Hello,

We are a start-up that sells pipe-laying contractors a live view of the pipe as it lands on the seabed. For that we need a hovering autonomous underwater vehicle. It dives to the pipe, follows it, and sends pictures over an optical link to a relay cage hanging above. We need two vehicles a year, the first pair for next season's contract.

It works in water down to 1,800 m, for 12 hours at an average draw of 1,000 W. It must run along the pipe at 3 knots, and also stand still over it with half a knot of current on the beam. If anything fails it must come up by itself and be found, even with one dry compartment flooded. Whatever brings it up must never endanger people on deck or under the crane.

Our deck takes 4.5 m of length, 1.0 m of width and 1.2 m of height, and the crane 1,400 kg. The spreader bar has two upright slings, which we can set 1.8 to 2.4 m apart. They end in rings for 16 mm chain hooks. Allow for 2 g as it leaves the water.

We have chosen the sensors. The profiling sonar (214 mm across) and the Doppler log have flanges with four M8 threads on a 96 mm circle and two 6 mm dowels. Camera, optical modem and emitter, acoustic beacon, depth probe, antenna and strobe have M20 x 1.5 stems. Our deck charger gives 123 V and 20 A, for 110 V batteries.

Three of us will maintain it at sea with hand tools, so everything inside must be reachable.

We can spend about 600,000 euros a vehicle, sensors apart. We have no money for tooling that pays back only after dozens of vehicles.

Regards

# The design

**Standing still, and running**

The two jobs pull apart. Running at 3 knots (1.54 m/s) wants a slim body. With a hull 864 wide the frontal area is 0.56 m², and at an assumed drag coefficient of 0.26 the drag is ½ × 1,025 × 1.54² × 0.56 × 0.26 = 180 N. Standing in half a knot (0.26 m/s) on the beam loads about 3.0 m² of side: at a coefficient of 1.1 that is some 115 N, with no way on.

A torpedo with rudders loses there, since rudders do nothing at rest. Thrusters at the tail alone can push sideways only by turning the vehicle off the pipe. So I put tunnels at both ends: one lateral tunnel each at x = 433 and 3,290, and a pair of vertical ones at 578 and 3,145. The vertical tunnels stand 200 off the centreline, because a central one would take the place of beacon and sonar. The laterals give an estimated 2 × 95 = 190 N at rated torque, against 115 N.

Two larger ducted thrusters drive it ahead, with two small ones above and below the tail. All four are toed in by 14°. A main thruster parallel to the hull, 228 off the axis, would turn it on an arm of 228 mm about mid-length. Toed in, its arm is 2,007 × sin 14° + 228 × cos 14° = 707 mm, for 3% of the thrust. Steering is then done, and the fins are fixed.

The mains should give 130 N each at 3 knots, so 2 × 130 × cos 14° = 252 N against 180 N.

One motor design serves in two sizes, without a reducer. The small one is rated at 1.0 N m and peaks at 2.6; the main one has 3.5 and 9. At peak the main drive pin, 4 mm through a 14 mm neck, takes 9 / 0.014 = 640 N on 12.6 mm², or 51 MPa; the small pin takes 41 MPa. Three ball bearings, 6900 or 6902, carry at most 230 N of thrust, far below their ratings. A dry motor would need a shaft seal for 200 bar. I fill the motors with oil that a spring compensator keeps 0.4 bar over the sea, and a 3 bar lip seal will do.

**Dry volumes at 20 MPa**

I design for 2,000 m, which is 20.1 MPa. One pressure hull of the full 432 radius is tempting, but at the wall ratio I need it would be 78 thick and weigh 870 kg a metre, while displacing only 600. So the dry volume shrinks to four equal barrels, 280 over their ribs and 208 inside: two for batteries, one for motor drives, one for control. At the grooves the wall is 23, and the hoop stress at the bore is 2 × 20.1 × 127² / (127² − 104²) = 122 MPa, against 275 MPa of yield in titanium grade 2.

The flat caps are 50 thick. As plain discs they would see 113 MPa. In the drive cap an M24 hole lies 43 from an M12 one, which leaves 25 of metal and brings it to about 193 MPa. At the edge of a hole the plain disc's stress doubles, to about 226 MPa, and close neighbours add to that. I pay for titanium here because a pitted O-ring seat loses a housing.

**A frame that hangs in its own float**

The hull around the barrels floods. A moulded fairing over loose buoyancy would need moulds, which two vehicles a year can't repay. I make the buoyancy the skin: blocks of 2,000 m syntactic foam, 384 kg/m³, routed to shape and painted. Each litre lifts 0.64 kg. Seams of 4 between the blocks flood and drain the hull.

The frame is welded titanium, mostly 20 mm plate, laser-cut, thick enough to tap in its edges. In stainless steel the same frame would weigh twice as much in water, and each extra kilogram costs 1.6 litres of foam. Bow and stern sections bolt to the middle one with four M12 screws and two dowels each, so each can be welded and machined separately.

The two lifting bulkheads stand 2,120 apart. At 2 g, with all 1,200 kg spread between them, the bending moment is 23.5 kN × 2.12 m / 8 = 6.2 kN m. Two 50 x 100 x 8 box longerons of about 45,000 mm³ each take it at about 70 MPa.

Foam shrinks about 0.5% at depth and titanium hardly at all. M10 block bolts therefore stand in 13 mm holes under rubber-backed washers, the mid-body blocks sit on 3 mm rubber beds, and deck and hump are held by studs with disc springs. PET shims take up the weldment's scatter.

Tunnel liners, ducts, propellers and fins are sintered nylon, which needs no tooling; propellers and ducts are tumbled and sealed with epoxy paint. Motor housings are turned aluminium, hard anodised, each with a zinc pencil.

The sonar and log bolt by their flanges to the lower frame plates. The camera looks 20° down from a scoop under the nose. Modem and emitter stand on the hump, since the relay hangs above.

**Power, and the way home**

Each battery is six modules of 18.5 V and 60 Ah, so the pair holds 2 × 6 × 18.5 × 60 = 13.3 kWh. Each feeds one main and four small thrusters: 18 A rated, 47 A at peak, behind 60 A fuses. The charger's 20 A is split into 10 A for each battery, about six hours from empty.

A steel weight hangs on a permanent magnet under the middle. It weighs 22 kg in air, so 440 N at 2 g, on a magnet of 1,200 N. A safety board pulses one release coil on a leak, low oil or a silent computer, through a pressure switch that stays open above 5 m. A separate timer with its own cells, which arms itself below 5 m, works a second coil. The worst flood is the drive housing: 21.7 litres less about 2.2 of contents is 20 kg of water. The weight gives back 19.4 kg and the trim float is 10 kg, so near the surface it still rises with 9 kg.

Cables run in two layers over the gap between the barrels, power below and signals above, with an oil hose beside each thruster cable. The saddle caps are notched to bridge the loom, so a barrel lifts out with only its own plugs and the hump's two drawn.

Assembly goes outward: weld and bolt the frame; fit magnet, junction box and compensators; lay in the tested housings; then hooks, tunnels and loom. Next come the blocks, deck and hump first, then nose, tail, outer thrusters, keel and ballast. The weight goes on last.

**Against the brief**

The four changes called for here are not yet in the model that follows; all four hold up its release.

- Depth 1,800 m: not shown yet. The barrel's sum holds at 2,000 m, but the edges of the drive cap's holes come near yield. Their stress must be worked out with the neighbouring holes, and the cap made thicker if it passes 275 MPa. Then every housing gets a pressure test.
- 12 hours at 1,000 W: missed in cold water. New cells hold 13.3 hours on paper, but the charger's 123 V, 4.1 V a cell, fills them to about 90%. That is 12.0 hours, before cold water and age eat their share. The batteries must grow, and the weight with them; a cold discharge test must show how far.
- 3 knots, and half a knot abeam: to be tested; thrust and drag are both estimates.
- Rising with one housing flooded: not shown at 1,800 m. Near the surface 9 kg are left on paper, before the four changes. What they add in weight under water and cost in foam must be made up by taking off ballast or adding foam, or the 9 kg are lost. At depth the foam shrinks and the water is denser; what that leaves must be worked out from the foam's measured shrinkage, made up with more foam if it is too little, and tested.
- Being found: to be tested. Beacon, strobe and the antenna's locator have their own cells, but with the drive housing flooded the tail hangs low, and antenna and strobe may stay under water. A second strobe and locator must go on the bow, which then rides high; they add some weight.
- Safe on deck and under the crane: to be tested. The pressure switch opens above 5 m, but the timer must be shown to disarm there too, before anyone switches the vehicle off and its heartbeat stops. A knock can also break the magnet's hold. A spring latch must carry the weight until sea pressure draws it back at 5 m; it must be tested, and tried before each dive, as a jammed one blocks both coils and keeps a flooded vehicle down.
- Size: met, 4.0 x 0.86 x 1.06 m against 4.5 x 1.0 x 1.2 m.
- Mass 1,400 kg: about 1,200 kg estimated, before the larger batteries and the other changes; to be weighed with them.
- Lift at 2 g on slings 1.8 to 2.4 m apart: met at 2.12 m. Even with some 0.6 tonnes of water still in the hull the longerons see 70 × 1.5 = 105 MPa, and the lugs 17.7 kN on the 20 x 20 mm under the hook's bolt, or 44 MPa, against 275 MPa of yield. The crane's 1,400 kg would be exceeded then, so it must lift slowly and let the hull drain. Care alone is not enough: the keel needs larger drain openings, at some cost in foam, sized to leave the crane at most 1,400 − 1,200 = 200 kg of water, less what the other three changes add to the vehicle. The slings must hang plumb, as a two-leg bridle would bend the bulkhead lugs across their 20 mm.
- Sensors and charger: met, on the given interfaces: screw and dowel holes on a 96 mm circle, M20 x 1.5 threads, and a charging socket for 130 V and 20 A. The picture link must still be tried in water, over the relay's working distance.
- Hand tools: met in part. They reach everything inside, but slowly: hump, deck block and side blocks come off before a housing does. The housings, at about 100 to 130 kg, need the crane as well. Can you accept the crane for that?
- 600,000 euros: not costed; quotes must settle it before release. Mould-free foam, laser-cut plate, sintered nylon, one barrel and one motor design serve it; titanium works against it.
- First pair for next season: open. I have yet to ask delivery times for titanium, foam and bought parts, and to fit the changes and tests in before your date.

One more tight spot: lateral and vertical tunnels pass with 1 mm between them, so their liners must be set carefully.

design.py (build123d, millimetres) builds the pieces and their assembly, and ends with product, the parts list, where each made piece names the folder of its shop programs. Its other words: bodies: what moves as one, the first standing still; joins: how the copies of a body hold; joints: a tree, each at 0 in the pose drawn; cables: drawn only; order: each copy with the way it comes from, and how far; show: about six seconds of the product at work; yearly: how many are made in a year; spec: the ratings, loads, sizes and flows of such a product; drives: what moves each axis; balances: it walks, flies, swims or balances; tolerances: datums, sizes and fits that matter, by piece. Part 1 of 5:

FILE: design.py
"""Hovering pipe-following AUV: a welded frame under bolted buoyancy blocks, four pressure housings and ten thrusters.
Stations x run aft from the nose, heights z from the hull's axis; port is -y."""
import math
from collections import namedtuple
from functools import cache
from itertools import accumulate

from build123d import *


# Hull: a body of revolution with a flat deck and keel
AXIS_Z = 446  # the axis over the floor
HULL_R, DECK_Z = 432, 387
NOSE_LENGTH = 750  # half axis of the elliptic nose
TAPER_X, TAIL_END = 2940, 3833
TAPER_SIDE_R, TAPER_DECK_R = 1380, 1520  # arcs of the tail, in plan and from the side
BLEND_CREST, BLEND_R, BLEND_SLOPE = (2860, 440), 1570, 13  # a facet blends deck and keel into the tail's flanks: its arc on the centre plane, and its fall sideways
SEAM = 4  # gap between blocks: the hull floods and drains through it
SIDE_Y = 200  # inner face of the side blocks
NOSE_SEAM, TAIL_SEAM = 356, 3411
BAY_SEAMS = (1219, 1441, 1941, 2379, 2672)
NOSE_SPLIT_Z, NOSE_STEP_X = 58, 277
CUTTER_R = 11  # inside corners of pockets in the foam

# Block bolts, M10
BOLT_HOLE, BOLT_POCKET, BOLT_SPOT, BOLT_LIP = 13, 23, 28, 1.2  # the holes leave the foam room to shrink 0.5 % at depth
SPRING_WASHER = (10.5, 22, 5)  # under each head; its rubber is squeezed 1, and follows the foam
LOOSE_HOLE = 12  # in pads, shims and ballast plates
SIDE_BOLTS_X = (919, 1120, 1248, 1395, 1522, 1843, 2072, 2282, 2456, 2602, 2748, 2895)
SIDE_BOLT_Y, SIDE_BOLT_Z = 350, 195
FLANK_SEAT_Y = 315  # seat of the level bolts in nose, bow and stern
RAIL_Z, LUG_X, LUG_Z = 94, 3028, 142
BOW_BOLTS = [(x, z) for x in (462, 690) for z in (RAIL_Z, -RAIL_Z)]
STERN_BOLTS = [(x, s * z) for x, z in ((LUG_X, LUG_Z), (3372, RAIL_Z)) for s in (1, -1)]
NOSE_BOLT_X, NOSE_TIE_Y, NOSE_TIE_SEAT = 333, 224, 210
NOSE_PAD = (32, 20, 3)  # rubber between the bow plates' ears and the nose
NOSE_PIN, NOSE_PIN_COLLAR, NOSE_PIN_STUD, NOSE_PIN_LEAD = (14, 66), (20, 16), 18, 8  # two on the upper bow plate keep the upper nose from turning on its bolts
NOSE_BUSH = (24, 50)  # rubber round each pin, which gives as the foam shrinks
UPPER_TAIL_BOLT, LOWER_TAIL_BOLT = (3542, 247, 107.5), (3569, 251, 67.5)
BOW_FEET, STERN_FEET, FOOT_Y, FOOT, FOOT_SEAT_Z = (485, 770), (3020, 3350), 110, 60, 279  # deck and keel blocks stand on four feet
VAULT_Z = 190  # their underside between the feet
HOLLOW = ((295, 235), (370, 140))  # steps (y, z) inside the mid-body blocks
SHELF_Z = HOLLOW[1][1]
JAW_LEAD, JAW_PLAY = (15, 5), 0.5  # a mid-body block slides on over these ramps; its lower bolts draw the play shut
STUD_Y, STUD_HOLE, STUD_POCKET, STUD_FOOT_Z, DECK_NUT_Z, HUMP_NUT_Z = 100, 18, 44, 115, 350, 465  # studs of deck and hump, with 4 all round for 2.1 of shrink and 1.5 of scatter
STUD_WASHER, STUD_PACK, FIN_PACK, PACK_SET = (11, 34, 3), (10.2, 23, 15), (12.2, 23, 14), 4  # disc springs under the nuts, as set; the foam gives 1.7 of the set back at depth
DECK_CABLE_HOLE = 25  # hump and deck shift 3.3 on each other round the emitter's plug
TAIL_HOLLOW = (3680, 130, 92)  # end, half width and height
WELD_ROOM, FRAME_PLAY = 14, 5  # in the foam, round the fillets and beside the faces of the welded frame
TAIL_CABLE_AT, CABLE_HOLE = (3638, 56), 20

# Hump, fins, hooks
HUMP_X, HUMP_TOP, HUMP_LAND = (989, 1373, 2304, 2844), 509, 2
HUMP_W, HUMP_BOW, HUMP_STERN = 300, 600, 700  # width, and length of its elliptic ends
BLISTER_X, BLISTER_H, BLISTER_SUNK, BLISTER_SKIRT = (1373, 1757), 39, 45, (172, 7)
BLISTER_LAND = 2  # its rim ends in an upright edge
FIN_ROOT, FIN_TIP, FIN_POST_X, FIN_PIN_X, FIN_THICK = (3318, 3634, 225), (3335, 3592, 423), 3469, 3560, 0.12
HOOK_PIN_Z, HOOK_LUG_TOP, HOOK_LUG_W = 368, 412, 56  # the vehicle is lifted by a spreader bar, on plumb slings
CLEVIS_W, CLEVIS_GAP, CLEVIS_CHEEK, HOOK_PIN, HOOK_EYE = 53, 21, 48, 20, 20.5  # of a grade 80 hook for 16 mm chain
HOOK_NOTCH = (62, 72, 44)  # room for the hook in the deck
HOOK_SPINE = ((0, 420, 21), (-14, 438, 22), (-36, 468, 21), (-47, 500, 21), (-35, 531, 21), (-3, 545, 21), (28, 534, 18), (45, 508, 13), (48, 480, 6))

# Frame, of welded titanium; its plates are thick enough to be tapped in their edges
PLATE = 20
EDGE_BREAK = 0.5  # on the plates whose edges lie in the skin
BULKHEADS_X = (836, 2956)
MID_X, SPAN = sum(BULKHEADS_X) / 2, BULKHEADS_X[1] - BULKHEADS_X[0] - PLATE
LONGERON, LONGERON_R, LONGERON_Y = (50, 100, 8), 12, 165  # box section
LONGERON_TOP = LONGERON[1] - DECK_Z
STRINGER, BED_T = (30, 20), 3  # a rubber bed on each takes up the foam's shrinking at depth
BED_SHIM = (40, 2)  # on the bed at each bolt; picked from 0.25 to 4 thick to suit the welded frame as measured
SADDLE_PLAY = 0.5  # at each side of a barrel
RAIL_TOP = RAIL_Z + PLATE / 2
FLANGE_WINDOW, FLANGE_BOLT, FLANGE_DOWEL_Y = (220, 2 * RAIL_Z - PLATE), (160, 50), 160
BOW_FRONT, BOW_EAR_Y = 285, 240
LUG = (50, LUG_Z + PLATE / 2 - RAIL_TOP)
TAIL_PLATE, TAIL_PLATE_END, TAIL_SLOT_X, TAIL_SLOT_Y = 15, 3815, 3612, 70
PYLON, PYLON_X = 10, (3708, 3797)
KEEL_T, KEEL_W, KEEL_SCREWS_X = 8, 380, (-1000, -580, -200, 200, 580, 1000)
RIB_SUNK, BILGE_TOP = 50, -230  # how far the ribs reach down between the longerons, and the top of the foam under the housings
SHELF, CAP_BOLT_Y, CAP_EAR = (500, 380, 10), 305, 30
TRIM, TRIM_X, TRIM_BOLT = (380, 75, 75), 402, 100  # two fixed bars in the bow bring the weight under the lift
BALLAST, BALLAST_STUD_Y, BALLAST_STUD, BALLAST_PLAY = (160, 200, 10), 70, 75, 6  # plates of 2.2 kg in water, reached through the keel
BALLAST_STACKS = (3, 2, 2, 1)  # under the four ribs, for water of 1025 kg/m3; each takes 0 to 4, which sets lift and pitch
WEIGHT_D, WEIGHT_H, WEIGHT_SEAT, WEIGHT_LEAD, MAGNET_D, MAGNET_H = 230, 70, 60, 6, 80, 40
TIMER_D, TIMER_AT, TIMER_PLUG_X = 56, (95, 115), 14  # the second release, in a housing of its own

# Thrusters; z runs along the shaft from the middle of the propeller
TUNNEL_D, TUNNEL_BORE, TUNNEL_PLAY, TUNNEL_Y = 144, 138, 1.6, SIDE_Y
BOW_LATERAL_X, BOW_VERTICAL_X, STERN_VERTICAL_X, STERN_LATERAL_X = 433, 578, 3145, 3290
RING_HALF, RING_LAP, RING_PAD, RING_SCREW = RAIL_Z - PLATE / 2, 10, (120, 40), (48, 72, 54)
RING_CABLE_Z, RING_CABLE_ANGLE, INSERT = -62, 35, (8, 12)
TOE_IN = 14
SMALL_AT, MAIN_AT = (3891, 182), (3903, 228)  # station and distance from the axis of the outer propellers
Motor = namedtuple("Motor", "body stator bore core shaft abut bearing width neck track seal stub pin hub tip pitch chords clamp clamp_z plate")
SMALL = Motor(46, 40, 25.5, 17, 10, 13, 22, 6, 9, 12, 22, 8, 3, 36, 135, 75, (28, 48), 56, (-148, -90), PYLON)
MAIN = Motor(66, 60, 42, 24, 15, 18, 28, 7, 14, 17, 30, 12, 4, 54, 215, 140, (42, 88), 78, (-183, -93), TAIL_PLATE)
NOSE_Z, TUBE_Z, END_FACE_Z, END_Z, WHIP_Z = -22, (-180, -38), -189, -195, -228
STACK_Z, WINDING, AIR_GAP, SPIGOT, SEAL_W, CORD = (-129, -59), 4, 0.4, 15, 7, 1.5
REAR_SEAT_Z, WEB_Z, END_SPIGOT, END_SCREW_Z = -137, -147, 17, -174  # the rear bearing sits in a web of the tube, and the leads' plug lies behind it
END_BOSS, FITTING_R, OIL_NIPPLE, PENCIL = 20, 15, (5, 5, 14), (9, 18, 6)  # oil nipple and zinc pencil stand beside the connector
HUB_Z, PIN_Z, STUB_Z, SHAFT_END, SPINNER_END, BLADE_EDGE = (-20, 15), -17, 13, 24, 59, 1.2
SLEEVE_END, SLEEVE_LEAD, SLEEVE_GLUE = -21, 2.5, 0.03  # the seal runs on a ceramic sleeve
COLLAR_Z, COLLAR_WALL, COLLAR_SCREW_Z, STRUT = (-46, -24), 6, -33, 4
SMALL_DUCT, MAIN_DUCT = (148, 138, -26, 27), (246, 218, -47, 71)  # outside, bore, front and rear
DUCT_GROOVE = (233, 16, 20)  # round the main duct: root, front and rear
EAR, EAR_BOLT, EAR_FILLET = 9, 9, 4

# Pressure housings for 2000 m; z runs toward the connectors from the barrel's end, y is up
POD_Y, POD_Z, POD_GAP = 150, -80, 590
BARREL_L, BARREL_D, GROOVE_D, SEAT_D, BARREL_BORE = 700, 280, 254, 210, 208
GROOVE_W, GROOVE_PITCH, GROOVE_FIRST, SADDLES_AT = 21, 40, 50, (130, 610)
SADDLE_GROOVES = (22, 30)  # the near one locates the barrel, and the far one takes up the welded ribs' scatter
DOWEL, DOWEL_PROUD, DOWEL_SLIP = (8, 36), 5, 0.05  # a pin in the bottom of the near saddle sets a barrel's roll; 14 of the wall stay over its hole
CAP_DOWEL_ANGLE, DOWEL_PLAY = 30, 0.02  # another pin lets the near cap on one way only
TRAY_DOWEL, TRAY_DOWEL_SUNK, TRAY_DOWEL_AT, INERTIAL_PIN_AT = (4, 16), 10, (38, -64), (50, 30)  # pairs of pins carry this datum on to the control tray and the inertial unit
INERTIAL_SLOT = 6  # the unit's far pin stands in a slot, which sets its heading and takes up the scatter of the pins' distance
LOOM_NOTCH, LOOM_TIE = (104, 82), (66, 60, 8)  # a saddle cap bridges the loom and lifts off it: the notch's width and top, and holes for a tie
CAP_FLANGE, CAP_SPIGOT, CAP_BOLT_R, CAP_CORD, CAP_RINGS_Z = 20, 30, 122, 5.33, (-10, -21)
SOCKETS = [(x, y) for y, row in ((78, (-38, 0, 38)), (45, (-57, -19, 19, 57)), (12, (76, 38, -38, -76))) for x in row]
LOW_SOCKETS = [(-43, -31), (43, -31)]  # for the power trunks in the drive cap, and for magnet and depth switch in the control housing's
BATTERY_SOCKETS, BATTERY_POWER_AT, PLUG_L = [(-40, -15), (40, -15)], (0, 20), 55  # service and signal, and power
SOCKET_L, LID_SOCKET_L = 14, 24  # thread of a connector in metal and in acetal
POWER_THREAD, POWER_PITCH, POWER_L, POWER_BODY, POWER_PLUG_L = 24, 1.5, 20, 34, 90  # two poles of 60 A
VENT_AT = (0, -52)  # lets a venting cell's gas out, and takes the vacuum test
MODULE_D, MODULE_L, MODULES, TIE_R, TIE_SPACER, DISC_T = 200, 90, 6, 84, 64, 10
LINER_D, LINER_BORE = 12, 8.5  # insulates a tie rod from the modules
TRAY_T, TRAY_Y, TRAY_W, TRAY_L, TRAY_TAB, TRAY_SCREW = 4, -46, 178, 632, (90, 44), (28, -76)
RUNNER_X, RUNNER_H, RUNNER_L, RUNNER_Z, RUNNER_PLAY = 60, 32, 510, -400, 0.1  # two under each tray lie in the bore, in thermal grease
RUNNER_SCREW_X, RUNNER_SCREWS_Z = 81, (-230, -115, 0, 115, 230)
LEAK_PROBE, LEAK_PROBES_Z = (10, 52), (-75, -652)  # one at each end of a tray reaches to 2 over the bottom of the bore
SHORT_PROBE, BATTERY_PROBE_AT, BOX_PROBE_AT = (8, 8, 12), (0, -98), (0, 64)  # as low at each end of a battery, and on the junction box's floor
SENSE_RECESS = (18, 40, 16)  # for the sense plug, in the face of a module that lies open as the stack is built
Unit = namedtuple("Unit", "length width height")  # a cased unit with a foot plate
DRIVE, COMPUTER, INERTIAL, CONVERTER, RESERVE, PROTECTION = Unit(88, 70, 24), Unit(116, 96, 62), Unit(130, 110, 88), Unit(80, 130, 30), Unit(120, 120, 64), Unit(130, 70, 40)
UNIT_FOOT = 4
DRIVES_AT = [(x, -195 - 95 * k) for x in (-42, 42) for k in range(5)]
CONTROL_UNITS = ((COMPUTER, -210), (CONVERTER, -320), (INERTIAL, -440), (RESERVE, -580))
TERMINALS_X, TERMINALS_Y = [12.5 * k for k in range(-2, 3)], 34  # a fuse board's outputs
SAFETY_PLUGS = {"supply": (-54, 1), "computer": (0, 1), "depth": (-54, -1), "magnet": (-36, -1), "switch": (-16, -1), "coils": (7, -1), "watch": (31, -1), "leak": (52, -1)}  # place along, and edge of, the safety board
FUSE_BOARD, SAFETY_BOARD, BOARD_T, BOARD_INSET, BOARD_Z, STANDOFF = (84, 80), (150, 80), 2, 5, -98, 10
BOX_D, BOX_BORE, BOX_H, BOX_FLOOR, LID_T, BOX_BOLT_R, BOX_SOCKET_R, BOX_CORD = 200, 160, 100, 16, 15, 90, 62, 3  # junction box
MANIFOLD, MANIFOLD_AT = Unit(170, 22, 20), (120, -130)  # shares the aft compensator's oil among the thrusters
COMPENSATOR_X, LEVEL_PLUG, ANODE_AT, OIL_VALVE_Y = 185, (35, 112), (0, 132), 31
TIMER = Unit(84, 30, 90)

# Sensors: sonar and log sit on dowelled flanges, and the others screw in, unplugged, by a hollow M20 x 1.5 stem
STEM_D, STEM_PITCH, STEM_L, BUSH_D, BUSH_L = 20, 1.5, 20, 40, 30
SENSOR_PLUG, WHIP_D = (15, 45), 6  # the plug passes the stem's tapped hole
SENSOR_PCD, SENSOR_DOWEL, SENSOR_WAY = 96, 6, 30  # four M8 screws and two dowels, round a hole for the plug
BEACON_X, BEACON_D, BEACON_Z = 550, 78, (450, 467, 476, 492)
SONAR_X, SONAR_D, DOPPLER_X, DOPPLER_D, DOPPLER_BOSS, SENSOR_BODY = 632, 214, 3072, 175, (84, 46), 120
PROBE_X, PROBE_D = 765, 28
MODEM_X, MODEM_D, MODEM_H, MODEM_SEAM, DOME_D, DOME_H = 1673, 129, 48, 26, 96, 35
EMITTER_X, EMITTER_D, EMITTER_TOP, EMITTER_SCREW, EMITTER_SEAT_Y, EMITTER_POCKET = 1826, 64, 571, (35, 422), 122, 20
EMITTER_Z, EMITTER_WINDOW = 459, 48  # its seat in the foot, and the window in its top
GUARD_W, GUARD_TOP, GUARD_CAP_W, GUARD_CAP_T, GUARD_BOLT = 100, 576, 124, 12, (28, 54)  # an open square bracket round the emitter, under a cap with two tie bolts a side
EMITTER_WELL = GUARD_CAP_W + 2  # in the hump, with room round the emitter's foot for paint and for the foam to shrink
GUARD_WINDOW_W, GUARD_WINDOWS_Z, GUARD_WINDOW_R = 70, ((516, 526), (531, 570)), 4.5
GUARD_WALL, GUARD_R, GUARD_SPIGOT, GUARD_PLAY, GUARD_EYE = 4, 6, 3, 0.6, 80  # its box section sits on a spigot of foot and cap; the light leaves by the cap's eye
ANTENNA_X, ANTENNA_D, ANTENNA_Z, STROBE_X, STROBE_D, STROBE_BASE, STROBE_Z = 3153, 45, 360, 3228, 47, 70, 346
STAYS_X, STAY_D, STAY_Z, MAST_X, MAST_Z, MAST_T = (3131, 3273), 12, 280, (3114, 3288), 607, 6
STAY_Y, MAST_W, MAST_GAP = 32, 84, 3  # the guard is of plastic, for the antenna's sake, and stands clear of antenna and strobe
PORTS_X, PORT_Z, PORT_D, PORT_BORE, PORT_SEAT_Y, PORT_T = (1853, 2129), -91, 108, 92, 386, 20  # two open, lined hand holes
PORT_UNITS_X, PORT_SCREW = (PORTS_X[0], PORTS_X[1] - 9), 35  # behind them: the main switch, and the charging socket ahead of its hole's middle
SWITCH_FLANGE, SWITCH_D, KNOB_D, CHARGE_FLANGE, CHARGE_D = 70, 58, 50, 62, 54
PORT_FLANGE_T, PORT_EAR, PORT_BODY_H = 4.5, 12, 16
STRAP_X, STRAP_T, STRAP_LOBE = (-8, 58), 4, 50  # each sits on a strap between the stringers, so that the blocks come off with nothing unplugged
CAMERA_AT, CAMERA_DIP, CAMERA_D, CAMERA_RING, CAMERA_DOME = (59, -154), 20, 62, (82, 24), (56, 21)
SCOOP, SCOOP_RISE = (216, 164, 72), 15  # round the camera: width, height and corner, and its middle over the lens
SCOOP_DEPTH, CAMERA_LIP = 60, 3

# Standard parts: head, its height, key; pitch
HEADS = {3: (5.5, 3, 2.5), 4: (7, 4, 3), 6: (10, 6, 5), 8: (13, 8, 6), 10: (16, 10, 8), 12: (18, 12, 10), 20: (30, 20, 17)}
NUTS = {8: (13, 6.8, 9.2), 10: (16, 8.4, 11.4), 12: (18, 10.8, 14.4), 20: (30, 18, 24)}
PITCH = {3: 0.5, 4: 0.7, 5: 0.8, 6: 1, 8: 1.25, 10: 1.5, 12: 1.75}
TAP_DRILL = {3: 2.5, 4: 3.3, 5: 4.2, 6: 5, 8: 6.8, 10: 8.5, 12: 10.2, 20: 18.5, 24: 22.5}  # M20 and M24 are of 1.5 pitch
CLEAR = {3: 3.4, 4: 4.5, 5: 5.5, 6: 6.6, 8: 9, 10: 11, 12: 13.5}

X, Y, Z = Vector(1, 0, 0), Vector(0, 1, 0), Vector(0, 0, 1)
BOTH = (1, -1)
FOOTED = (Align.CENTER, Align.CENTER, Align.MIN)
BAY_ENDS = (BULKHEADS_X[0] + PLATE / 2, *BAY_SEAMS, BULKHEADS_X[1] - PLATE / 2)
BAYS = [(a + SEAM / 2, b - SEAM / 2) for a, b in zip(BAY_ENDS, BAY_ENDS[1:])]
BOW = (NOSE_SEAM + SEAM / 2, BULKHEADS_X[0] - PLATE / 2 - SEAM / 2)
STERN = (BULKHEADS_X[1] + PLATE / 2 + SEAM, TAIL_SEAM - SEAM / 2)
DECK_HALF = SIDE_Y - SEAM / 2
RIBS_X = sorted(MID_X + s * (POD_GAP / 2 + d) for s in BOTH for d in SADDLES_AT)
FLANGES_X = (BULKHEADS_X[0] - PLATE, BULKHEADS_X[1] + PLATE, TAIL_SEAM - PLATE / 2)
SHELF_TOP, STRINGER_TOP = LONGERON_TOP + SHELF[2], SHELF_Z - BED_SHIM[1] - BED_T
STRINGER_FOOT = STRINGER_TOP - JAW_PLAY


# ---------------------------------------------------------------- Shared features
Drilling = namedtuple("Drilling", "at along d depth blind tap pitch thread sink ream", defaults=(False, 0, 0, 0, 0, False))


def plain(at, along, d, depth, blind=False):
    return Drilling(Vector(at), along, d, depth, blind)


def tapped(at, along, m, thread, blind=False, pitch=None):
    pitch = pitch or PITCH[m]
    return Drilling(Vector(at), along, TAP_DRILL[m], thread + 3 * pitch * blind, blind, m, pitch, thread)


def sunk(at, along, m, depth):
    """For a countersunk screw to ISO 10642."""
    return Drilling(Vector(at), along, CLEAR[m], depth, sink=round(2.24 * m, 2))


def reamed(at, along, d, depth, blind=False):
    return Drilling(Vector(at), along, d, depth, blind, sink=d + 1 if d > 5 else 0, ream=True)


def pocket(at, along, d, depth):
    """Cuts a flat-bottomed round pocket from the piece being built."""
    with Locations(Plane(at, z_dir=along)):
        Cylinder(d / 2, depth, align=FOOTED, mode=Mode.SUBTRACT)


def drill(holes):
    """Cuts holes from the piece being built; blind ones end in the drill's point."""
    for h in holes:
        mouth = [(h.sink, 0), (h.d, (h.sink - h.d) / 2)] if h.sink else [(h.tap or h.d, 0)]
        thread = [(h.tap, h.thread), (h.d, h.thread)] if 0 < h.thread < h.depth else []
        floor = [(h.d, h.depth), (0, h.depth + 0.3 * h.d)] if h.blind else [(h.d if thread else h.tap or h.d, h.depth), (0, h.depth)]
        place = Plane(h.at, z_dir=h.along)
        revolve(place * half_section((0, 0), *mouth, *thread, *floor), Axis(h.at, h.along), mode=Mode.SUBTRACT)


def half_section(*steps):
    """The half section of a turned piece, from (diameter, z) corners."""
    with BuildSketch(Plane.XZ) as section:
        with BuildLine():
            Polyline(*[(d / 2, z) for d, z in steps], close=True)
        make_face()
    return section.sketch


def slab(xs, ys, zs, mode=Mode.ADD):
    with Locations((min(xs), min(ys), min(zs))):
        Box(abs(xs[1] - xs[0]), abs(ys[1] - ys[0]), abs(zs[1] - zs[0]), align=Align.MIN, mode=mode)


def rounded_pocket(plane, us, vs, depth):
    with BuildSketch(plane) as shape:
        with Locations((sum(us) / 2, sum(vs) / 2)):
            RectangleRounded(abs(us[1] - us[0]), abs(vs[1] - vs[0]), CUTTER_R)
    extrude(shape.sketch, depth, mode=Mode.SUBTRACT)


def groove(d, outside, z0, z1):
    revolve(half_section((d, z0), (outside, z0), (outside, z1), (d, z1)), Axis.Z, mode=Mode.SUBTRACT)


def mirrored(half):
    """The whole of an outline that is symmetric about its second axis."""
    return [*half, *[(-u, v) for u, v in reversed(half)]]


def ring_of(r, count, start=0):
    return [Vector(r, 0, 0).rotate(Axis.Z, start + 360 * k / count) for k in range(count)]


def unit_feet(unit):
    return [s * (unit.length / 2 - 6) for s in BOTH]


# ---------------------------------------------------------------- Hull
def hull_radius(x):
    if x < NOSE_LENGTH:
        return HULL_R * math.sqrt(max(1 - (1 - x / NOSE_LENGTH) ** 2, 0))
    return HULL_R - TAPER_SIDE_R + math.sqrt(TAPER_SIDE_R**2 - max(x - TAPER_X, 0) ** 2)


def deck_height(x):
    return DECK_Z - TAPER_DECK_R + math.sqrt(TAPER_DECK_R**2 - max(x - TAPER_X, 0) ** 2)


def blend_height(x):
    return BLEND_CREST[1] - BLEND_R + math.sqrt(BLEND_R**2 - (x - BLEND_CREST[0]) ** 2)


def skin_z(x, y):
    return min(math.sqrt(hull_radius(x) ** 2 - y**2), deck_height(x))


def nose_x(y, z):
    return NOSE_LENGTH * (1 - math.sqrt(1 - (y**2 + z**2) / HULL_R**2))


def spot_z(x, y):
    """Floor of the spot face that blunts the lower lip of an upright bolt pocket."""
    return math.floor(min(skin_z(x + p.X, y + p.Y) for p in ring_of(BOLT_POCKET / 2 + BOLT_LIP, 24)))


NOSE_SPOT_X = math.floor(max(nose_x(NOSE_TIE_Y + p.X, RAIL_Z + p.Y) for p in ring_of(BOLT_SPOT / 2, 24)) - 0.5)
CAMERA_WAY = X.rotate(Axis.Y, -CAMERA_DIP)  # from the lens inward
CAMERA_SEAT = Vector(CAMERA_AT[0], 0, CAMERA_AT[1]) + CAMERA_WAY * SCOOP_DEPTH


@cache
def deck_and_keel():
    end = (TAIL_END, deck_height(TAIL_END))
    with BuildPart() as body:
        with BuildSketch(Plane.XZ):
            with BuildLine():
                Polyline((TAPER_X, DECK_Z), (-1, DECK_Z), (-1, -DECK_Z), (TAPER_X, -DECK_Z))
                for s in BOTH:
                    TangentArc((TAPER_X, s * DECK_Z), (end[0], s * end[1]), tangent=(1, 0))
                Line(end, (end[0], -end[1]))
            make_face()
        extrude(amount=HULL_R + 10, both=True)
    return body.part


def above_blend():
    """What the facet takes off the starboard edge of the deck."""
    xs = (TAPER_X, TAIL_SEAM, TAIL_END + 10)
    with BuildPart() as scrap:
        with BuildSketch(Plane.XZ):
            with BuildLine():
                arc = ThreePointArc(*[(x, blend_height(x)) for x in xs])
                Polyline(arc @ 1, (xs[2], HULL_R + 50), (xs[0], HULL_R + 50), arc @ 0)
            make_face()
        extrude(amount=HULL_R, dir=Y.rotate(Axis.X, -BLEND_SLOPE))
    return scrap.part


@cache
def hull():
    """The skin from which every block and tunnel mouth is cut."""
    end, scrap = (TAIL_END + 5, hull_radius(TAIL_END + 5)), above_blend()
    with BuildPart() as body:
        with BuildSketch(Plane.XZ):
            with BuildLine():
                EllipticalCenterArc((NOSE_LENGTH, 0), NOSE_LENGTH, HULL_R, start_angle=90, arc_size=90)
                Line((NOSE_LENGTH, HULL_R), (TAPER_X, HULL_R))
                TangentArc((TAPER_X, HULL_R), end, tangent=(1, 0))
                Polyline(end, (end[0], 0), (0, 0))
            make_face()
        revolve(axis=Axis.X)
        add(deck_and_keel(), mode=Mode.INTERSECT)
        for side in (scrap, scrap.mirror(Plane.XZ)):
            add([side, side.mirror(Plane.XY)], mode=Mode.SUBTRACT)
    return body.part


def hull_between(xs, ys, zs):
    slab(xs, ys, zs)
    add(hull(), mode=Mode.INTERSECT)


ALL = (-500, 500)


def upright_bolt_pocket(x, y, seat, up=1):
    pocket((x, y, up * spot_z(x, y)), Z * up, BOLT_SPOT, 200)
    pocket((x, y, up * seat), Z * up, BOLT_POCKET, 200)


def bay_bolts(bay):
    return [x for x in SIDE_BOLTS_X if BAYS[bay][0] < x < BAYS[bay][1]]


def bay_ports(bay):
    """Each port's station, and the span of the room for the strap behind it."""
    return [(x, (unit + STRAP_X[0] - STRAP_LOBE / 2, unit + STRAP_X[1] + WELD_ROOM)) for x, unit in zip(PORTS_X, PORT_UNITS_X) if BAYS[bay][0] < x < BAYS[bay][1]]


def bay_holes(bay):
    return [plain((x, SIDE_BOLT_Y, s * SIDE_BOLT_Z), Z * -s, BOLT_HOLE, SIDE_BOLT_Z - SHELF_Z) for x in bay_bolts(bay) for s in BOTH]


def jaw_ramp(side):
    """The two ends (y, z) of the lead-in on the upper (1) or lower (-1) jaw."""
    return (HOLLOW[0][0], side * (SHELF_Z + JAW_LEAD[1])), (HOLLOW[0][0] + JAW_LEAD[0], side * SHELF_Z)


RELIEF_REACH = WELD_ROOM + SEAM / 2
STRAP_Y = SIDE_BOLT_Y + STRINGER[0] / 2
RELIEF_Y, STRAP_ROOM_Y = STRAP_Y + RELIEF_REACH, STRAP_Y + STRAP_T + FRAME_PLAY


def bay_reliefs(bay):
    """The spans in x and z of the room for the fillets between stringers and bulkhead."""
    faces = [x for x in (BAY_ENDS[0], BAY_ENDS[-1]) if x in BAY_ENDS[bay : bay + 2]]
    return [((x - RELIEF_REACH, x + RELIEF_REACH), (s * (STRINGER_TOP - STRINGER[1] - RELIEF_REACH), s * (STRINGER_TOP + RELIEF_REACH))) for x in faces for s in BOTH]


def bay_block(bay, ports=False):
    """A mid-body block, drawn to starboard; half a turn about the axis brings it to port."""
    with BuildPart() as block:
        hull_between(BAYS[bay], (SIDE_Y, ALL[1]), ALL)
        for y, z in HOLLOW:
            slab(BAYS[bay], (0, y), (-z, z), Mode.SUBTRACT)
        for s in BOTH:
            with BuildSketch(Plane.YZ.offset(BAYS[bay][0])):
                Polygon(*jaw_ramp(s)[::-s], (HOLLOW[0][0], s * SHELF_Z), align=None)
            extrude(amount=BAYS[bay][1] - BAYS[bay][0], dir=X, mode=Mode.SUBTRACT)
        for xs, zs in bay_reliefs(bay):
            rounded_pocket(Plane.XZ, xs, zs, -RELIEF_Y)
        for x in bay_bolts(bay):
            for s in BOTH:
                upright_bolt_pocket(x, SIDE_BOLT_Y, SIDE_BOLT_Z, s)
        drill(bay_holes(bay))
        for x, strap in bay_ports(bay) * ports:
            rounded_pocket(Plane.XZ, strap, (-SHELF_Z, SHELF_Z), -STRAP_ROOM_Y)
            pocket((x, PORT_SEAT_Y, -PORT_Z), Y, PORT_D + 0.2, 100)
            pocket((x, PORT_SEAT_Y, -PORT_Z), -Y, PORT_BORE, PORT_SEAT_Y - HOLLOW[1][0])
    return block.part


@cache
def make_bay_1_block():
    return bay_block(0)


@cache
def make_bay_2_block():
    return bay_block(1)


@cache
def make_bay_3_block():
    return bay_block(2)


@cache
def make_bay_4_block():
    return bay_block(3)


@cache
def make_bay_5_block():
    return bay_block(4)


@cache
def make_bay_6_block():
    return bay_block(5)


@cache
def make_switch_block():
    return bay_block(2, ports=True)


@cache
def make_charging_block():
    return bay_block(3, ports=True)


CROSSING = (48, 110, 30)  # relief where two tunnels nearly touch


def flank_holes(bolts):
    return [plain((x, FLANK_SEAT_Y, z), -Y, BOLT_HOLE, FLANK_SEAT_Y - SIDE_Y) for x, z in bolts]


def flank_block(span, lateral, vertical, bolts):
    middle = (lateral + vertical) / 2
    with BuildPart() as block:
        hull_between(span, (SIDE_Y, ALL[1]), ALL)
        pocket((lateral, 0, 0), Y, TUNNEL_D + TUNNEL_PLAY, 500)
        pocket((vertical, TUNNEL_Y, -500), Z, TUNNEL_D + TUNNEL_PLAY, 1000)
        rounded_pocket(Plane.XZ.offset(-SIDE_Y), (middle - CROSSING[0] / 2, middle + CROSSING[0] / 2), (-CROSSING[1] / 2, CROSSING[1] / 2), -CROSSING[2])
        for x, z in bolts:
            pocket((x, FLANK_SEAT_Y, z), Y, BOLT_SPOT, 200)
        drill(flank_holes(bolts))
    return block.part


@cache
def make_bow_side_block():
    return flank_block(BOW, BOW_LATERAL_X, BOW_VERTICAL_X, BOW_BOLTS)


@cache
def make_stern_side_block():
    return flank_block(STERN, STERN_LATERAL_X, STERN_VERTICAL_X, STERN_BOLTS)


def hook_notch(x):
    """Room for the clevis on both sides of the bulkhead at x."""
    reach, width, depth = HOOK_NOTCH
    rounded_pocket(Plane.XY.offset(DECK_Z - depth), (x - PLATE / 2 - reach, x + PLATE / 2 + reach), (-width / 2, width / 2), 2 * depth)


def bush_seat(at, inward, spot=0):
    if spot:
        pocket(at, -inward, spot, 100)
    pocket(at, inward, BUSH_D + 0.2, BUSH_L)


def foot_holes(feet):
    return [plain((x, s * FOOT_Y, FOOT_SEAT_Z), -Z, BOLT_HOLE, FOOT_SEAT_Z - RAIL_TOP) for x in feet for s in BOTH]


def cable_hole(x, top, bottom, y=0):
    return plain((x, y, top), -Z, CABLE_HOLE, top - bottom)


def crown_block(span, vertical, feet):
    """The block between the side blocks, drawn on deck; half a turn brings a keel block to its place."""
    with BuildPart() as block:
        hull_between(span, (-DECK_HALF, DECK_HALF), (VAULT_Z, ALL[1]))
        with Locations([(x, s * FOOT_Y, RAIL_TOP) for x in feet for s in BOTH]):
            Cylinder(FOOT / 2, VAULT_Z - RAIL_TOP, align=FOOTED)
        for s in BOTH:
            pocket((vertical, s * TUNNEL_Y, 0), Z, TUNNEL_D + TUNNEL_PLAY, 500)
            for x in feet:
                pocket((x, s * FOOT_Y, FOOT_SEAT_Z), Z, BOLT_SPOT, 200)
        drill(foot_holes(feet))
    return block.part


@cache
def make_bow_deck_block():
    with BuildPart() as block:
        add(crown_block(BOW, BOW_VERTICAL_X, BOW_FEET))
        pocket((BEACON_X, 0, 0), Z, BEACON_D + 2, 500)
        hook_notch(BULKHEADS_X[0])
    return block.part


BOW_KEEL_HOLES = [cable_hole(PROBE_X, DECK_Z - BUSH_L, VAULT_Z)]


@cache
def make_bow_keel_block():
    with BuildPart() as block:
        add(crown_block(BOW, BOW_VERTICAL_X, BOW_FEET))
        pocket((SONAR_X, 0, 0), Z, SENSOR_BODY + 2, 500)
        bush_seat((PROBE_X, 0, DECK_Z), -Z)
        drill(BOW_KEEL_HOLES)
    return block.part


MAST_SEATS = ((ANTENNA_X, ANTENNA_Z, ANTENNA_D + 3), (STROBE_X, STROBE_Z, STROBE_BASE + 2))
STAYS = [(x, s * STAY_Y) for x in STAYS_X for s in BOTH]
STERN_DECK_HOLES = [*[cable_hole(x, z - BUSH_L, VAULT_Z) for x, z, _ in MAST_SEATS], *[plain((*p, DECK_Z), -Z, STAY_D + 0.2, DECK_Z - STAY_Z, blind=True) for p in STAYS]]


@cache
def make_stern_deck_block():
    with BuildPart() as block:
        add(crown_block(STERN, STERN_VERTICAL_X, STERN_FEET))
        for x, z, spot in MAST_SEATS:
            bush_seat((x, 0, z), -Z, spot)
        hook_notch(BULKHEADS_X[1])
        drill(STERN_DECK_HOLES)
    return block.part


DOPPLER_SEAT_Z = 364


@cache
def make_stern_keel_block():
    with BuildPart() as block:
        add(crown_block(STERN, STERN_VERTICAL_X, STERN_FEET))
        pocket((DOPPLER_X, 0, 0), Z, SENSOR_BODY + 2, 500)
        pocket((DOPPLER_X, 0, DOPPLER_SEAT_Z), Z, DOPPLER_D + 3, 100)
    return block.part


DECKS = ((BAYS[0][0], BAYS[2][1]), (BAYS[3][0], BAYS[5][1]))


def deck_holes(k):
    studs = [plain((x, s * STUD_Y, DECK_Z), -Z, STUD_HOLE, DECK_Z - SHELF_Z) for x in RIBS_X[2 * k : 2 * k + 2] for s in BOTH]
    return studs + [plain((x, 0, DECK_Z), -Z, DECK_CABLE_HOLE, DECK_Z - SHELF_Z) for x in (MODEM_X, EMITTER_X) if x < DECKS[k][1] and not k]


def deck_block(k):
    with BuildPart() as block:
        hull_between(DECKS[k], (-DECK_HALF, DECK_HALF), (SHELF_Z, ALL[1]))
        for s in BOTH:
            pocket((RIBS_X[3 * k], s * STUD_Y, DECK_NUT_Z), Z, STUD_POCKET, 100)
        hook_notch(BULKHEADS_X[k])
        drill(deck_holes(k))
    return block.part


@cache
def make_fore_deck_block():
    return deck_block(0)


@cache
def make_aft_deck_block():
    return deck_block(1)


KEEL_HALF = LONGERON_Y - LONGERON[0] / 2
BILGE = ((BAY_ENDS[0] + FRAME_PLAY, MID_X - SHELF[0] / 2 - FRAME_PLAY), [s * (KEEL_HALF - FRAME_PLAY) for s in BOTH], (-DECK_Z, BILGE_TOP))
RIB_FOOT_Z = LONGERON_TOP - RIB_SUNK
BILGE_SLOT, BILGE_FLOOR = PLATE + 2 * FRAME_PLAY, RIB_FOOT_Z - LONGERON[2]
RIB_CORNERS = [(x + e * PLATE / 2, s * KEEL_HALF, BILGE_FLOOR) for x in RIBS_X[:2] for e in BOTH for s in BOTH]  # where the reliefs for the longerons' fillets end
BULKHEAD_CORNERS = [(BAY_ENDS[0], s * KEEL_HALF, LONGERON_TOP + WELD_ROOM) for s in BOTH]
BALLAST_WELL, BALLAST_CEILING = [size + 2 * BALLAST_PLAY for size in BALLAST[:2]], RIB_FOOT_Z + 2


@cache
def make_bilge_block():
    """It lies on the keel plate, under the fore housings; turned end for end it serves aft."""
    with BuildPart() as block:
        slab(*BILGE)
        for x in RIBS_X[:2]:
            slab((x - BILGE_SLOT / 2, x + BILGE_SLOT / 2), ALL, (BILGE_FLOOR, 0), Mode.SUBTRACT)
            rounded_pocket(Plane.XY.offset(BALLAST_CEILING), [x + s * BALLAST_WELL[0] / 2 for s in BOTH], [s * BALLAST_WELL[1] / 2 for s in BOTH], -RIB_SUNK - SEAM)
        for corners, out in ((RIB_CORNERS, Z), (BULKHEAD_CORNERS, -Z)):
            for corner in corners:
                pocket(corner, out, 2 * WELD_ROOM, 200)
    return block.part


NOSE_END, NOSE_ROOM_Y, NOSE_ROOM_Z = NOSE_SEAM - SEAM / 2, BOW_EAR_Y + NOSE_PAD[2], RAIL_TOP + NOSE_PAD[2]


def nose_holes(z):
    return [plain((NOSE_BOLT_X, s * FLANK_SEAT_Y, z), Y * -s, BOLT_HOLE, FLANK_SEAT_Y - NOSE_ROOM_Y) for s in BOTH]


NOSE_ROOM_X = NOSE_STEP_X - CUTTER_R
UPPER_NOSE_HOLES = [*nose_holes(RAIL_Z), *[plain((NOSE_STEP_X, s * NOSE_TIE_Y, RAIL_Z), -X, NOSE_BUSH[0] + 0.2, CUTTER_R + NOSE_BUSH[1], blind=True) for s in BOTH]]


@cache
def make_upper_nose():
    with BuildPart() as nose:
        hull_between((-1, NOSE_END), ALL, (SEAM / 2, ALL[1]))
        slab((-1, NOSE_STEP_X + SEAM / 2), ALL, (0, NOSE_SPLIT_Z + SEAM / 2), Mode.SUBTRACT)
        rounded_pocket(Plane.XY, (NOSE_ROOM_X, NOSE_END + 30), (-NOSE_ROOM_Y, NOSE_ROOM_Y), NOSE_ROOM_Z)
        for s in BOTH:
            pocket((NOSE_BOLT_X, s * FLANK_SEAT_Y, RAIL_Z), Y * s, BOLT_SPOT, 100)
        drill(UPPER_NOSE_HOLES)
    return nose.part


NOSE_PIN_RELIEF = (7.7, 3)  # behind its M10 thread
NOSE_PIN_HOLES = [plain((NOSE_PIN_COLLAR[0] / 2, 0, NOSE_PIN_COLLAR[1] / 2), -X, 6, NOSE_PIN_COLLAR[0])]  # for the bar that tightens it


@cache
def make_nose_pin():
    (pin, tip), (collar, top), (relief, run_out) = NOSE_PIN, NOSE_PIN_COLLAR, NOSE_PIN_RELIEF
    stud = [(0, -NOSE_PIN_STUD), (8, -NOSE_PIN_STUD), (10, 1 - NOSE_PIN_STUD), (10, -run_out), (relief, -run_out), (relief, 0)]
    with BuildPart() as part:
        revolve(half_section(*stud, (collar, 0), (collar, top - 2), (pin, top), (pin, tip - NOSE_PIN_LEAD), (pin - 5, tip), (0, tip)), Axis.Z)
        drill(NOSE_PIN_HOLES)
    return part.part


@cache
def make_nose_bush():
    with BuildPart() as part:
        Cylinder(NOSE_BUSH[0] / 2, NOSE_BUSH[1], align=FOOTED)
        pocket((0, 0, 0), Z, NOSE_PIN[0], NOSE_BUSH[1])
    return part.part


LOWER_NOSE_HOLES = [
    *nose_holes(-RAIL_Z),
    *[plain((NOSE_TIE_SEAT, s * NOSE_TIE_Y, -RAIL_Z), X, BOLT_HOLE, BOW_FRONT - NOSE_TIE_SEAT) for s in BOTH],
    plain(CAMERA_SEAT + CAMERA_WAY * BUSH_L, CAMERA_WAY, CABLE_HOLE, 160),
]


def scoop_outline():
    with BuildSketch(Plane(CAMERA_SEAT, x_dir=-Y, z_dir=-CAMERA_WAY)) as outline:
        with Locations((0, SCOOP_RISE)):
            RectangleRounded(*SCOOP)
    return outline.sketch


@cache
def make_lower_nose():
    with BuildPart() as nose:
        hull_between((-1, NOSE_END), ALL, (ALL[0], NOSE_SPLIT_Z - SEAM / 2))
        slab((NOSE_STEP_X - SEAM / 2, NOSE_SEAM), ALL, (-SEAM / 2, NOSE_SPLIT_Z), Mode.SUBTRACT)
        rounded_pocket(Plane.YZ.offset(BOW_FRONT), (-NOSE_ROOM_Y, NOSE_ROOM_Y), (-RAIL_TOP - CUTTER_R, 30), 100)
        for s in BOTH:
            pocket((NOSE_BOLT_X, s * FLANK_SEAT_Y, -RAIL_Z), Y * s, BOLT_SPOT, 100)
            pocket((NOSE_SPOT_X, s * NOSE_TIE_Y, -RAIL_Z), -X, BOLT_SPOT, 100)
            pocket((NOSE_TIE_SEAT, s * NOSE_TIE_Y, -RAIL_Z), -X, BOLT_POCKET, 100)
        extrude(scoop_outline(), 2 * SCOOP_DEPTH, mode=Mode.SUBTRACT)
        bush_seat(CAMERA_SEAT, CAMERA_WAY)
        drill(LOWER_NOSE_HOLES)
    return nose.part


def pad_outline():
    with BuildSketch() as outline:
        Rectangle(*NOSE_PAD[:2])
        Circle(LOOSE_HOLE / 2, mode=Mode.SUBTRACT)
    return outline.sketch


@cache
def make_nose_pad():
    with BuildPart() as pad:
        extrude(pad_outline(), NOSE_PAD[2])
    return pad.part


TAIL = (TAIL_SEAM + SEAM / 2, TAIL_END)
TAIL_RECESS_Y = 280  # the tail plate lies between the halves, and comes out where the cone is narrower than this
PYLON_SLOT = (PYLON_X[0] - 12, PYLON_X[1] + 12, 24)
FIN_PIN_Z = deck_height(FIN_PIN_X)


def tail_holes(bolt):
    return [
        *[plain((bolt[0], s * bolt[1], bolt[2]), -Z, BOLT_HOLE, bolt[2] - TAIL_PLATE / 2) for s in BOTH],
        plain((FIN_POST_X, 0, 310), -Z, 20, 310),
        plain((FIN_PIN_X, 0, FIN_PIN_Z + 5), -Z, 8.1, 30, blind=True),
        cable_hole(TAIL_CABLE_AT[0], 240, TAIL_HOLLOW[2] - 1, TAIL_CABLE_AT[1]),
    ]


def tail_cone(bolt):
    """Half of the tail cone, drawn on top; half a turn brings the lower one to its place."""
    with BuildPart() as cone:
        hull_between(TAIL, ALL, (SEAM / 2, ALL[1]))
        slab(TAIL, (-TAIL_RECESS_Y, TAIL_RECESS_Y), (0, TAIL_PLATE / 2), Mode.SUBTRACT)
        rounded_pocket(Plane.XY, (TAIL[0] - 30, TAIL_HOLLOW[0]), (-TAIL_HOLLOW[1], TAIL_HOLLOW[1]), TAIL_HOLLOW[2])
        rounded_pocket(Plane.XY, (TAIL[0] - 30, TAIL[0] + WELD_ROOM), (-SIDE_Y, SIDE_Y), TAIL_PLATE / 2 + WELD_ROOM)
        rounded_pocket(Plane.XY, PYLON_SLOT[:2], (-PYLON_SLOT[2] / 2, PYLON_SLOT[2] / 2), 300)
        for s in BOTH:
            upright_bolt_pocket(bolt[0], s * bolt[1], bolt[2])
        drill(tail_holes(bolt))
    return cone.part


@cache
def make_upper_tail_cone():
    return tail_cone(UPPER_TAIL_BOLT)


@cache
def make_lower_tail_cone():
    return tail_cone(LOWER_TAIL_BOLT)


HUMP_SIDE = [(HUMP_X[0], DECK_Z + HUMP_LAND), (HUMP_X[1], HUMP_TOP), (HUMP_X[2], HUMP_TOP), (HUMP_X[3], DECK_Z + HUMP_LAND)]
EMITTER_SCREWS = [(EMITTER_X + e * EMITTER_SCREW[0], s * EMITTER_SEAT_Y, EMITTER_SCREW[1]) for e in BOTH for s in BOTH]
HUMP_HOLES = [
    *[plain((x, s * STUD_Y, HUMP_NUT_Z), -Z, STUD_HOLE, HUMP_NUT_Z - DECK_Z) for x in RIBS_X[1:3] for s in BOTH],
    cable_hole(MODEM_X, HUMP_TOP - BUSH_L, DECK_Z),
    *[plain(at, Y * -math.copysign(1, at[1]), CLEAR[8], EMITTER_SEAT_Y - EMITTER_WELL / 2) for at in EMITTER_SCREWS],
]


def hump_plan():
    with BuildSketch(Plane.XY.offset(DECK_Z)) as plan:
        with BuildLine():
            front = EllipticalCenterArc((HUMP_X[0] + HUMP_BOW, 0), HUMP_BOW, HUMP_W / 2, start_angle=90, arc_size=180)
            rear = EllipticalCenterArc((HUMP_X[3] - HUMP_STERN, 0), HUMP_STERN, HUMP_W / 2, start_angle=-90, arc_size=180)
            Line(front @ 1, rear @ 0)
            Line(rear @ 1, front @ 0)
        make_face()
    return plan.sketch

@cache
def make_hump():
    with BuildPart() as hump:
        extrude(hump_plan(), HUMP_TOP - DECK_Z + 10)
        with BuildSketch(Plane.XZ):
            Polygon((HUMP_X[0] - 5, DECK_Z - 5), (HUMP_X[3] + 5, DECK_Z - 5), (HUMP_X[3] + 5, HUMP_SIDE[3][1]), *reversed(HUMP_SIDE), (HUMP_X[0] - 5, HUMP_SIDE[0][1]), align=None)
        extrude(amount=HUMP_W, both=True, mode=Mode.INTERSECT)
        for x in RIBS_X[1:3]:
            for s in BOTH:
                pocket((x, s * STUD_Y, HUMP_NUT_Z), Z, STUD_POCKET, 100)
        bush_seat((MODEM_X, 0, HUMP_TOP), -Z)
        rounded_pocket(Plane.XY, (EMITTER_X - EMITTER_WELL / 2, EMITTER_X + EMITTER_WELL / 2), (-EMITTER_WELL / 2, EMITTER_WELL / 2), 600)
        for at in EMITTER_SCREWS:
            pocket(at, Y * math.copysign(1, at[1]), EMITTER_POCKET, 100)
        drill(HUMP_HOLES)
    return hump.part


@cache
def make_blister():
    """The fairing ahead of the optical modem; it runs out in a low skirt behind it."""
    (x0, x1), axis_z = BLISTER_X, HUMP_TOP - BLISTER_SUNK
    with BuildPart() as blister:
        with BuildSketch(Plane.XZ.shift_origin((0, 0, axis_z))):
            with BuildLine():
                ThreePointArc((x0, -BLISTER_SUNK + 1), ((x0 + x1) / 2, -BLISTER_SUNK - BLISTER_H), (x1, -BLISTER_SUNK + 1))
                Polyline((x1, -BLISTER_SUNK + 1), (x1, 0), (x0, 0), (x0, -BLISTER_SUNK + 1))
            make_face()
        revolve(axis=Axis((0, 0, axis_z), X))
        slab((x0, MODEM_X - 45), ALL, (HUMP_TOP + BLISTER_LAND, HUMP_TOP + 2 * BLISTER_H), Mode.INTERSECT)
        extrude(blister.faces().filter_by(Plane.XY)[0], BLISTER_LAND, dir=-Z)
        with Locations((MODEM_X, 0, HUMP_TOP)):
            add(turned((0, 0), (BLISTER_SKIRT[0], 0), (BLISTER_SKIRT[0], BLISTER_LAND), (MODEM_D, BLISTER_SKIRT[1]), (0, BLISTER_SKIRT[1])))
        pocket((MODEM_X, 0, DECK_Z), Z, MODEM_D + 2, 300)
    return blister.part


def foil(front, back, z):
    """A symmetric section: an elliptic nose over three tenths of the chord, and arcs to a blunt trailing edge."""
    nose, half = 0.3 * (back - front), FIN_THICK * (back - front) / 2
    with BuildSketch(Plane.XY.offset(z)) as section:
        with BuildLine():
            EllipticalCenterArc((front + nose, 0), nose, half, start_angle=90, arc_size=180)
            for s in BOTH:
                TangentArc((front + nose, s * half), (back, s), tangent=(1, 0))
            Line((back, 1), (back, -1))
        make_face()
    return section.sketch


@cache
def make_fin():
    with BuildPart() as fin:
        loft([foil(*FIN_ROOT), foil(*FIN_TIP)])
        add(deck_and_keel(), mode=Mode.SUBTRACT)  # the root follows the tail
        pocket((FIN_POST_X, 0, 0), Z, 12.5, 500)
        pocket((FIN_POST_X, 0, FIN_TIP[2]), -Z, FIN_PACK[1] + 0.6, FIN_PACK[2])
        pocket((FIN_PIN_X, 0, FIN_PIN_Z + 16), -Z, 8.1, 40)
    return fin.part


# ---------------------------------------------------------------- Frame
FLANGE_BOLTS = [(s * FLANGE_BOLT[0], t * FLANGE_BOLT[1]) for s in BOTH for t in BOTH]
BULKHEAD_HOLES = [
    *[reamed((PLATE / 2, s * FLANGE_DOWEL_Y, 0), -X, 10.1, PLATE) for s in BOTH],
    *[plain((PLATE / 2, y, z), -X, CLEAR[12], PLATE) for y, z in FLANGE_BOLTS],
    plain((PLATE / 2, 0, HOOK_PIN_Z), -X, HOOK_EYE, PLATE),
]


def bulkhead_outline():
    with BuildSketch(Plane.YZ) as outline:
        Circle(HULL_R)
        Rectangle(3 * HULL_R, 2 * DECK_Z, mode=Mode.INTERSECT)
        with Locations((0, HOOK_LUG_TOP - HOOK_LUG_W / 2)):
            RectangleRounded(HOOK_LUG_W, HOOK_LUG_W, 5)  # its flat top keeps the hook upright
        with Locations((0, 25)):
            RectangleRounded(FLANGE_WINDOW[0], FLANGE_WINDOW[1] + 50, 15, mode=Mode.SUBTRACT)  # the cables' way
        for s in BOTH:  # lightening windows
            with Locations((s * 300, 0)):
                RectangleRounded(150, 170, 30, mode=Mode.SUBTRACT)
            with Locations((s * 160, 235)):
                RectangleRounded(210, 130, 40, mode=Mode.SUBTRACT)
        with Locations((0, -200)):
            RectangleRounded(480, 110, 40, mode=Mode.SUBTRACT)
    return outline.sketch


@cache
def make_bulkhead():
    with BuildPart() as bulkhead:
        extrude(bulkhead_outline(), PLATE / 2, both=True)
        chamfer(bulkhead.faces().filter_by(Plane.YZ).edges(), EDGE_BREAK)
        drill(BULKHEAD_HOLES)
    return bulkhead.part


RIB_HOLES = [
    *[tapped((0, s * CAP_BOLT_Y, POD_Z), -Z, 10, 23, blind=True) for s in BOTH],
    *[tapped((0, s * BALLAST_STUD_Y, RIB_FOOT_Z), Z, 10, 23, blind=True) for s in BOTH],
    *[reamed((0, s * POD_Y, POD_Z - GROOVE_D / 2 + 0.1), -Z, DOWEL[0], DOWEL[1] - DOWEL_PROUD + 2, blind=True) for s in BOTH],
]


def rib_outline():
    inner, outer = SIDE_BOLT_Y - STRINGER[0] / 2, SIDE_BOLT_Y + STRINGER[0] / 2
    upper, lower = STRINGER_TOP - STRINGER[1], STRINGER[1] - STRINGER_FOOT
    step_y, step_z = HOLLOW[0][0] - 3, 3 - HOLLOW[0][1]
    half = [(KEEL_HALF, RIB_FOOT_Z), (KEEL_HALF, LONGERON_TOP), (SIDE_Y - 4, LONGERON_TOP), (SIDE_Y - 4, step_z), (step_y, step_z), (step_y, -STRINGER_FOOT),
            (inner, -STRINGER_FOOT), (inner, lower), (outer, lower), (outer, upper), (inner, upper), (inner, POD_Z)]
    with BuildSketch(Plane.YZ) as outline:
        Polygon(*mirrored(half), align=None)
        with Locations([(s * POD_Y, POD_Z + SADDLE_PLAY) for s in BOTH]):
            Circle(GROOVE_D / 2 + SADDLE_PLAY, mode=Mode.SUBTRACT)
        with Locations((0, LONGERON_TOP + 25)):
            SlotOverall(170, 70, mode=Mode.SUBTRACT)
    return outline.sketch


@cache
def make_saddle_rib():
    with BuildPart() as rib:
        extrude(rib_outline(), PLATE / 2, both=True)
        drill(RIB_HOLES)
    return rib.part


SADDLE_CAP_HOLES = [
    *[plain((0, s * CAP_BOLT_Y, POD_Z + CAP_EAR), -Z, CLEAR[10], CAP_EAR) for s in BOTH],
    *[tapped((0, s * STUD_Y, SHELF_Z), -Z, 10, SHELF_Z - STUD_FOOT_Z + 3, blind=True) for s in BOTH],
    *[plain((PLATE / 2, s * LOOM_TIE[0], LOOM_TIE[1]), -X, LOOM_TIE[2], PLATE) for s in BOTH],
]


def saddle_cap_outline():
    half = [(CAP_BOLT_Y + 18, POD_Z + 1), (CAP_BOLT_Y + 18, POD_Z + CAP_EAR), (CAP_BOLT_Y - 12, POD_Z + CAP_EAR), (CAP_BOLT_Y - 20, POD_Z + 110), (DECK_HALF - 20, SHELF_Z)]
    with BuildSketch(Plane.YZ) as outline:
        Polygon(*mirrored(half), align=None)  # it stands 1 off the rib, so that its bolts clamp the barrels; at 15 N m they put 105 MPa on its bridge
        with Locations([(s * POD_Y, POD_Z - SADDLE_PLAY) for s in BOTH]):
            Circle(GROOVE_D / 2 + SADDLE_PLAY, mode=Mode.SUBTRACT)
        with Locations((0, LOOM_NOTCH[1])):
            RectangleRounded(LOOM_NOTCH[0], BARREL_D, 12, align=(Align.CENTER, Align.MAX), mode=Mode.SUBTRACT)
        fillet([v for v in outline.vertices() if abs(abs(v.X) - LOOM_NOTCH[0] / 2) < 0.01 and v.Y < LOOM_NOTCH[1] / 2], 3)
    return outline.sketch


@cache
def make_saddle_cap():
    with BuildPart() as cap:
        extrude(saddle_cap_outline(), PLATE / 2, both=True)
        drill(SADDLE_CAP_HOLES)
    return cap.part


LONGERON_HOLES = [
    *[tapped((x, 0, -LONGERON[1] / 2), Z, 6, LONGERON[2]) for x in KEEL_SCREWS_X],
    *[plain((s * (SPAN / 2 - 90), 0, t * LONGERON[1] / 2), Z * -t, 12, LONGERON[2]) for s in BOTH for t in BOTH],  # it floods
]


@cache
def make_longeron():
    width, height, wall = LONGERON
    with BuildPart() as beam:
        with BuildSketch(Plane.YZ):
            RectangleRounded(width, height, LONGERON_R)
            RectangleRounded(width - 2 * wall, height - 2 * wall, LONGERON_R - wall, mode=Mode.SUBTRACT)
        extrude(amount=SPAN / 2, both=True)
        drill(LONGERON_HOLES)
    return beam.part


STRINGER_HOLES = [tapped((x - MID_X, 0, STRINGER[1] / 2), -Z, 10, STRINGER[1]) for x in SIDE_BOLTS_X]


@cache
def make_stringer():
    with BuildPart() as bar:
        Box(SPAN, *STRINGER)
        drill(STRINGER_HOLES)
    return bar.part


def bed_outline():
    with BuildSketch() as outline:
        Rectangle(SPAN - 2 * RELIEF_REACH, STRINGER[0])
        with Locations([(h.at.X, 0) for h in STRINGER_HOLES]):
            Circle(LOOSE_HOLE / 2, mode=Mode.SUBTRACT)
    return outline.sketch


@cache
def make_bed_strip():
    with BuildPart() as strip:
        extrude(bed_outline(), BED_T)
    return strip.part


def shim_outline():
    with BuildSketch() as outline:
        RectangleRounded(BED_SHIM[0], STRINGER[0], 3)
        Circle(LOOSE_HOLE / 2, mode=Mode.SUBTRACT)
    return outline.sketch


@cache
def make_bed_shim():
    with BuildPart() as shim:
        extrude(shim_outline(), BED_SHIM[1])
    return shim.part


COMPENSATOR_FOOT = 105
BOX_FEET = ring_of(BOX_BOLT_R, 3, 30)
SHELF_WAYS = ((-110, 95), (110, 65))  # for the two cables of the magnet
SHELF_HOLES = [
    sunk((0, 0, SHELF[2]), -Z, 8, SHELF[2]),
    *[plain(p + Z * SHELF[2], -Z, CLEAR[6], SHELF[2]) for p in BOX_FEET],
    *[tapped((s * COMPENSATOR_X, t * COMPENSATOR_FOOT, SHELF[2]), -Z, 6, SHELF[2]) for s in BOTH for t in BOTH],
    *[tapped((ANODE_AT[0], s * ANODE_AT[1], SHELF[2]), -Z, 8, SHELF[2]) for s in BOTH],
    *[tapped((MANIFOLD_AT[0] + x, MANIFOLD_AT[1], SHELF[2]), -Z, 4, SHELF[2]) for x in unit_feet(MANIFOLD)],
    *[tapped((TIMER_AT[0] + x, TIMER_AT[1], SHELF[2]), -Z, 4, SHELF[2]) for x in unit_feet(TIMER)],
]


def shelf_outline():
    with BuildSketch() as outline:
        RectangleRounded(SHELF[0], SHELF[1] - 20, 10)
        with Locations(*SHELF_WAYS):
            Circle(15, mode=Mode.SUBTRACT)
    return outline.sketch


@cache
def make_shelf():
    with BuildPart() as shelf:
        extrude(shelf_outline(), SHELF[2])
        drill(SHELF_HOLES)
    return shelf.part


FLANGE_HOLES = [*[tapped((PLATE / 2, y, z), -X, 12, PLATE) for y, z in FLANGE_BOLTS], *[reamed((PLATE / 2, s * FLANGE_DOWEL_Y, 0), -X, 10, PLATE) for s in BOTH]]


def flange_outline():
    with BuildSketch(Plane.YZ) as outline:
        Rectangle(2 * DECK_HALF, 2 * RAIL_TOP)
        RectangleRounded(*FLANGE_WINDOW, 10, mode=Mode.SUBTRACT)
    return outline.sketch


@cache
def make_section_flange():
    with BuildPart() as flange:
        extrude(flange_outline(), PLATE / 2, both=True)
        drill(FLANGE_HOLES)
    return flange.part


@cache
def make_tail_frame():
    with BuildPart() as frame:
        extrude(flange_outline(), PLATE / 2, both=True)
    return frame.part


SENSOR_SCREWS, SENSOR_DOWELS = ring_of(SENSOR_PCD / 2, 4, 45), ring_of(SENSOR_PCD / 2, 2)
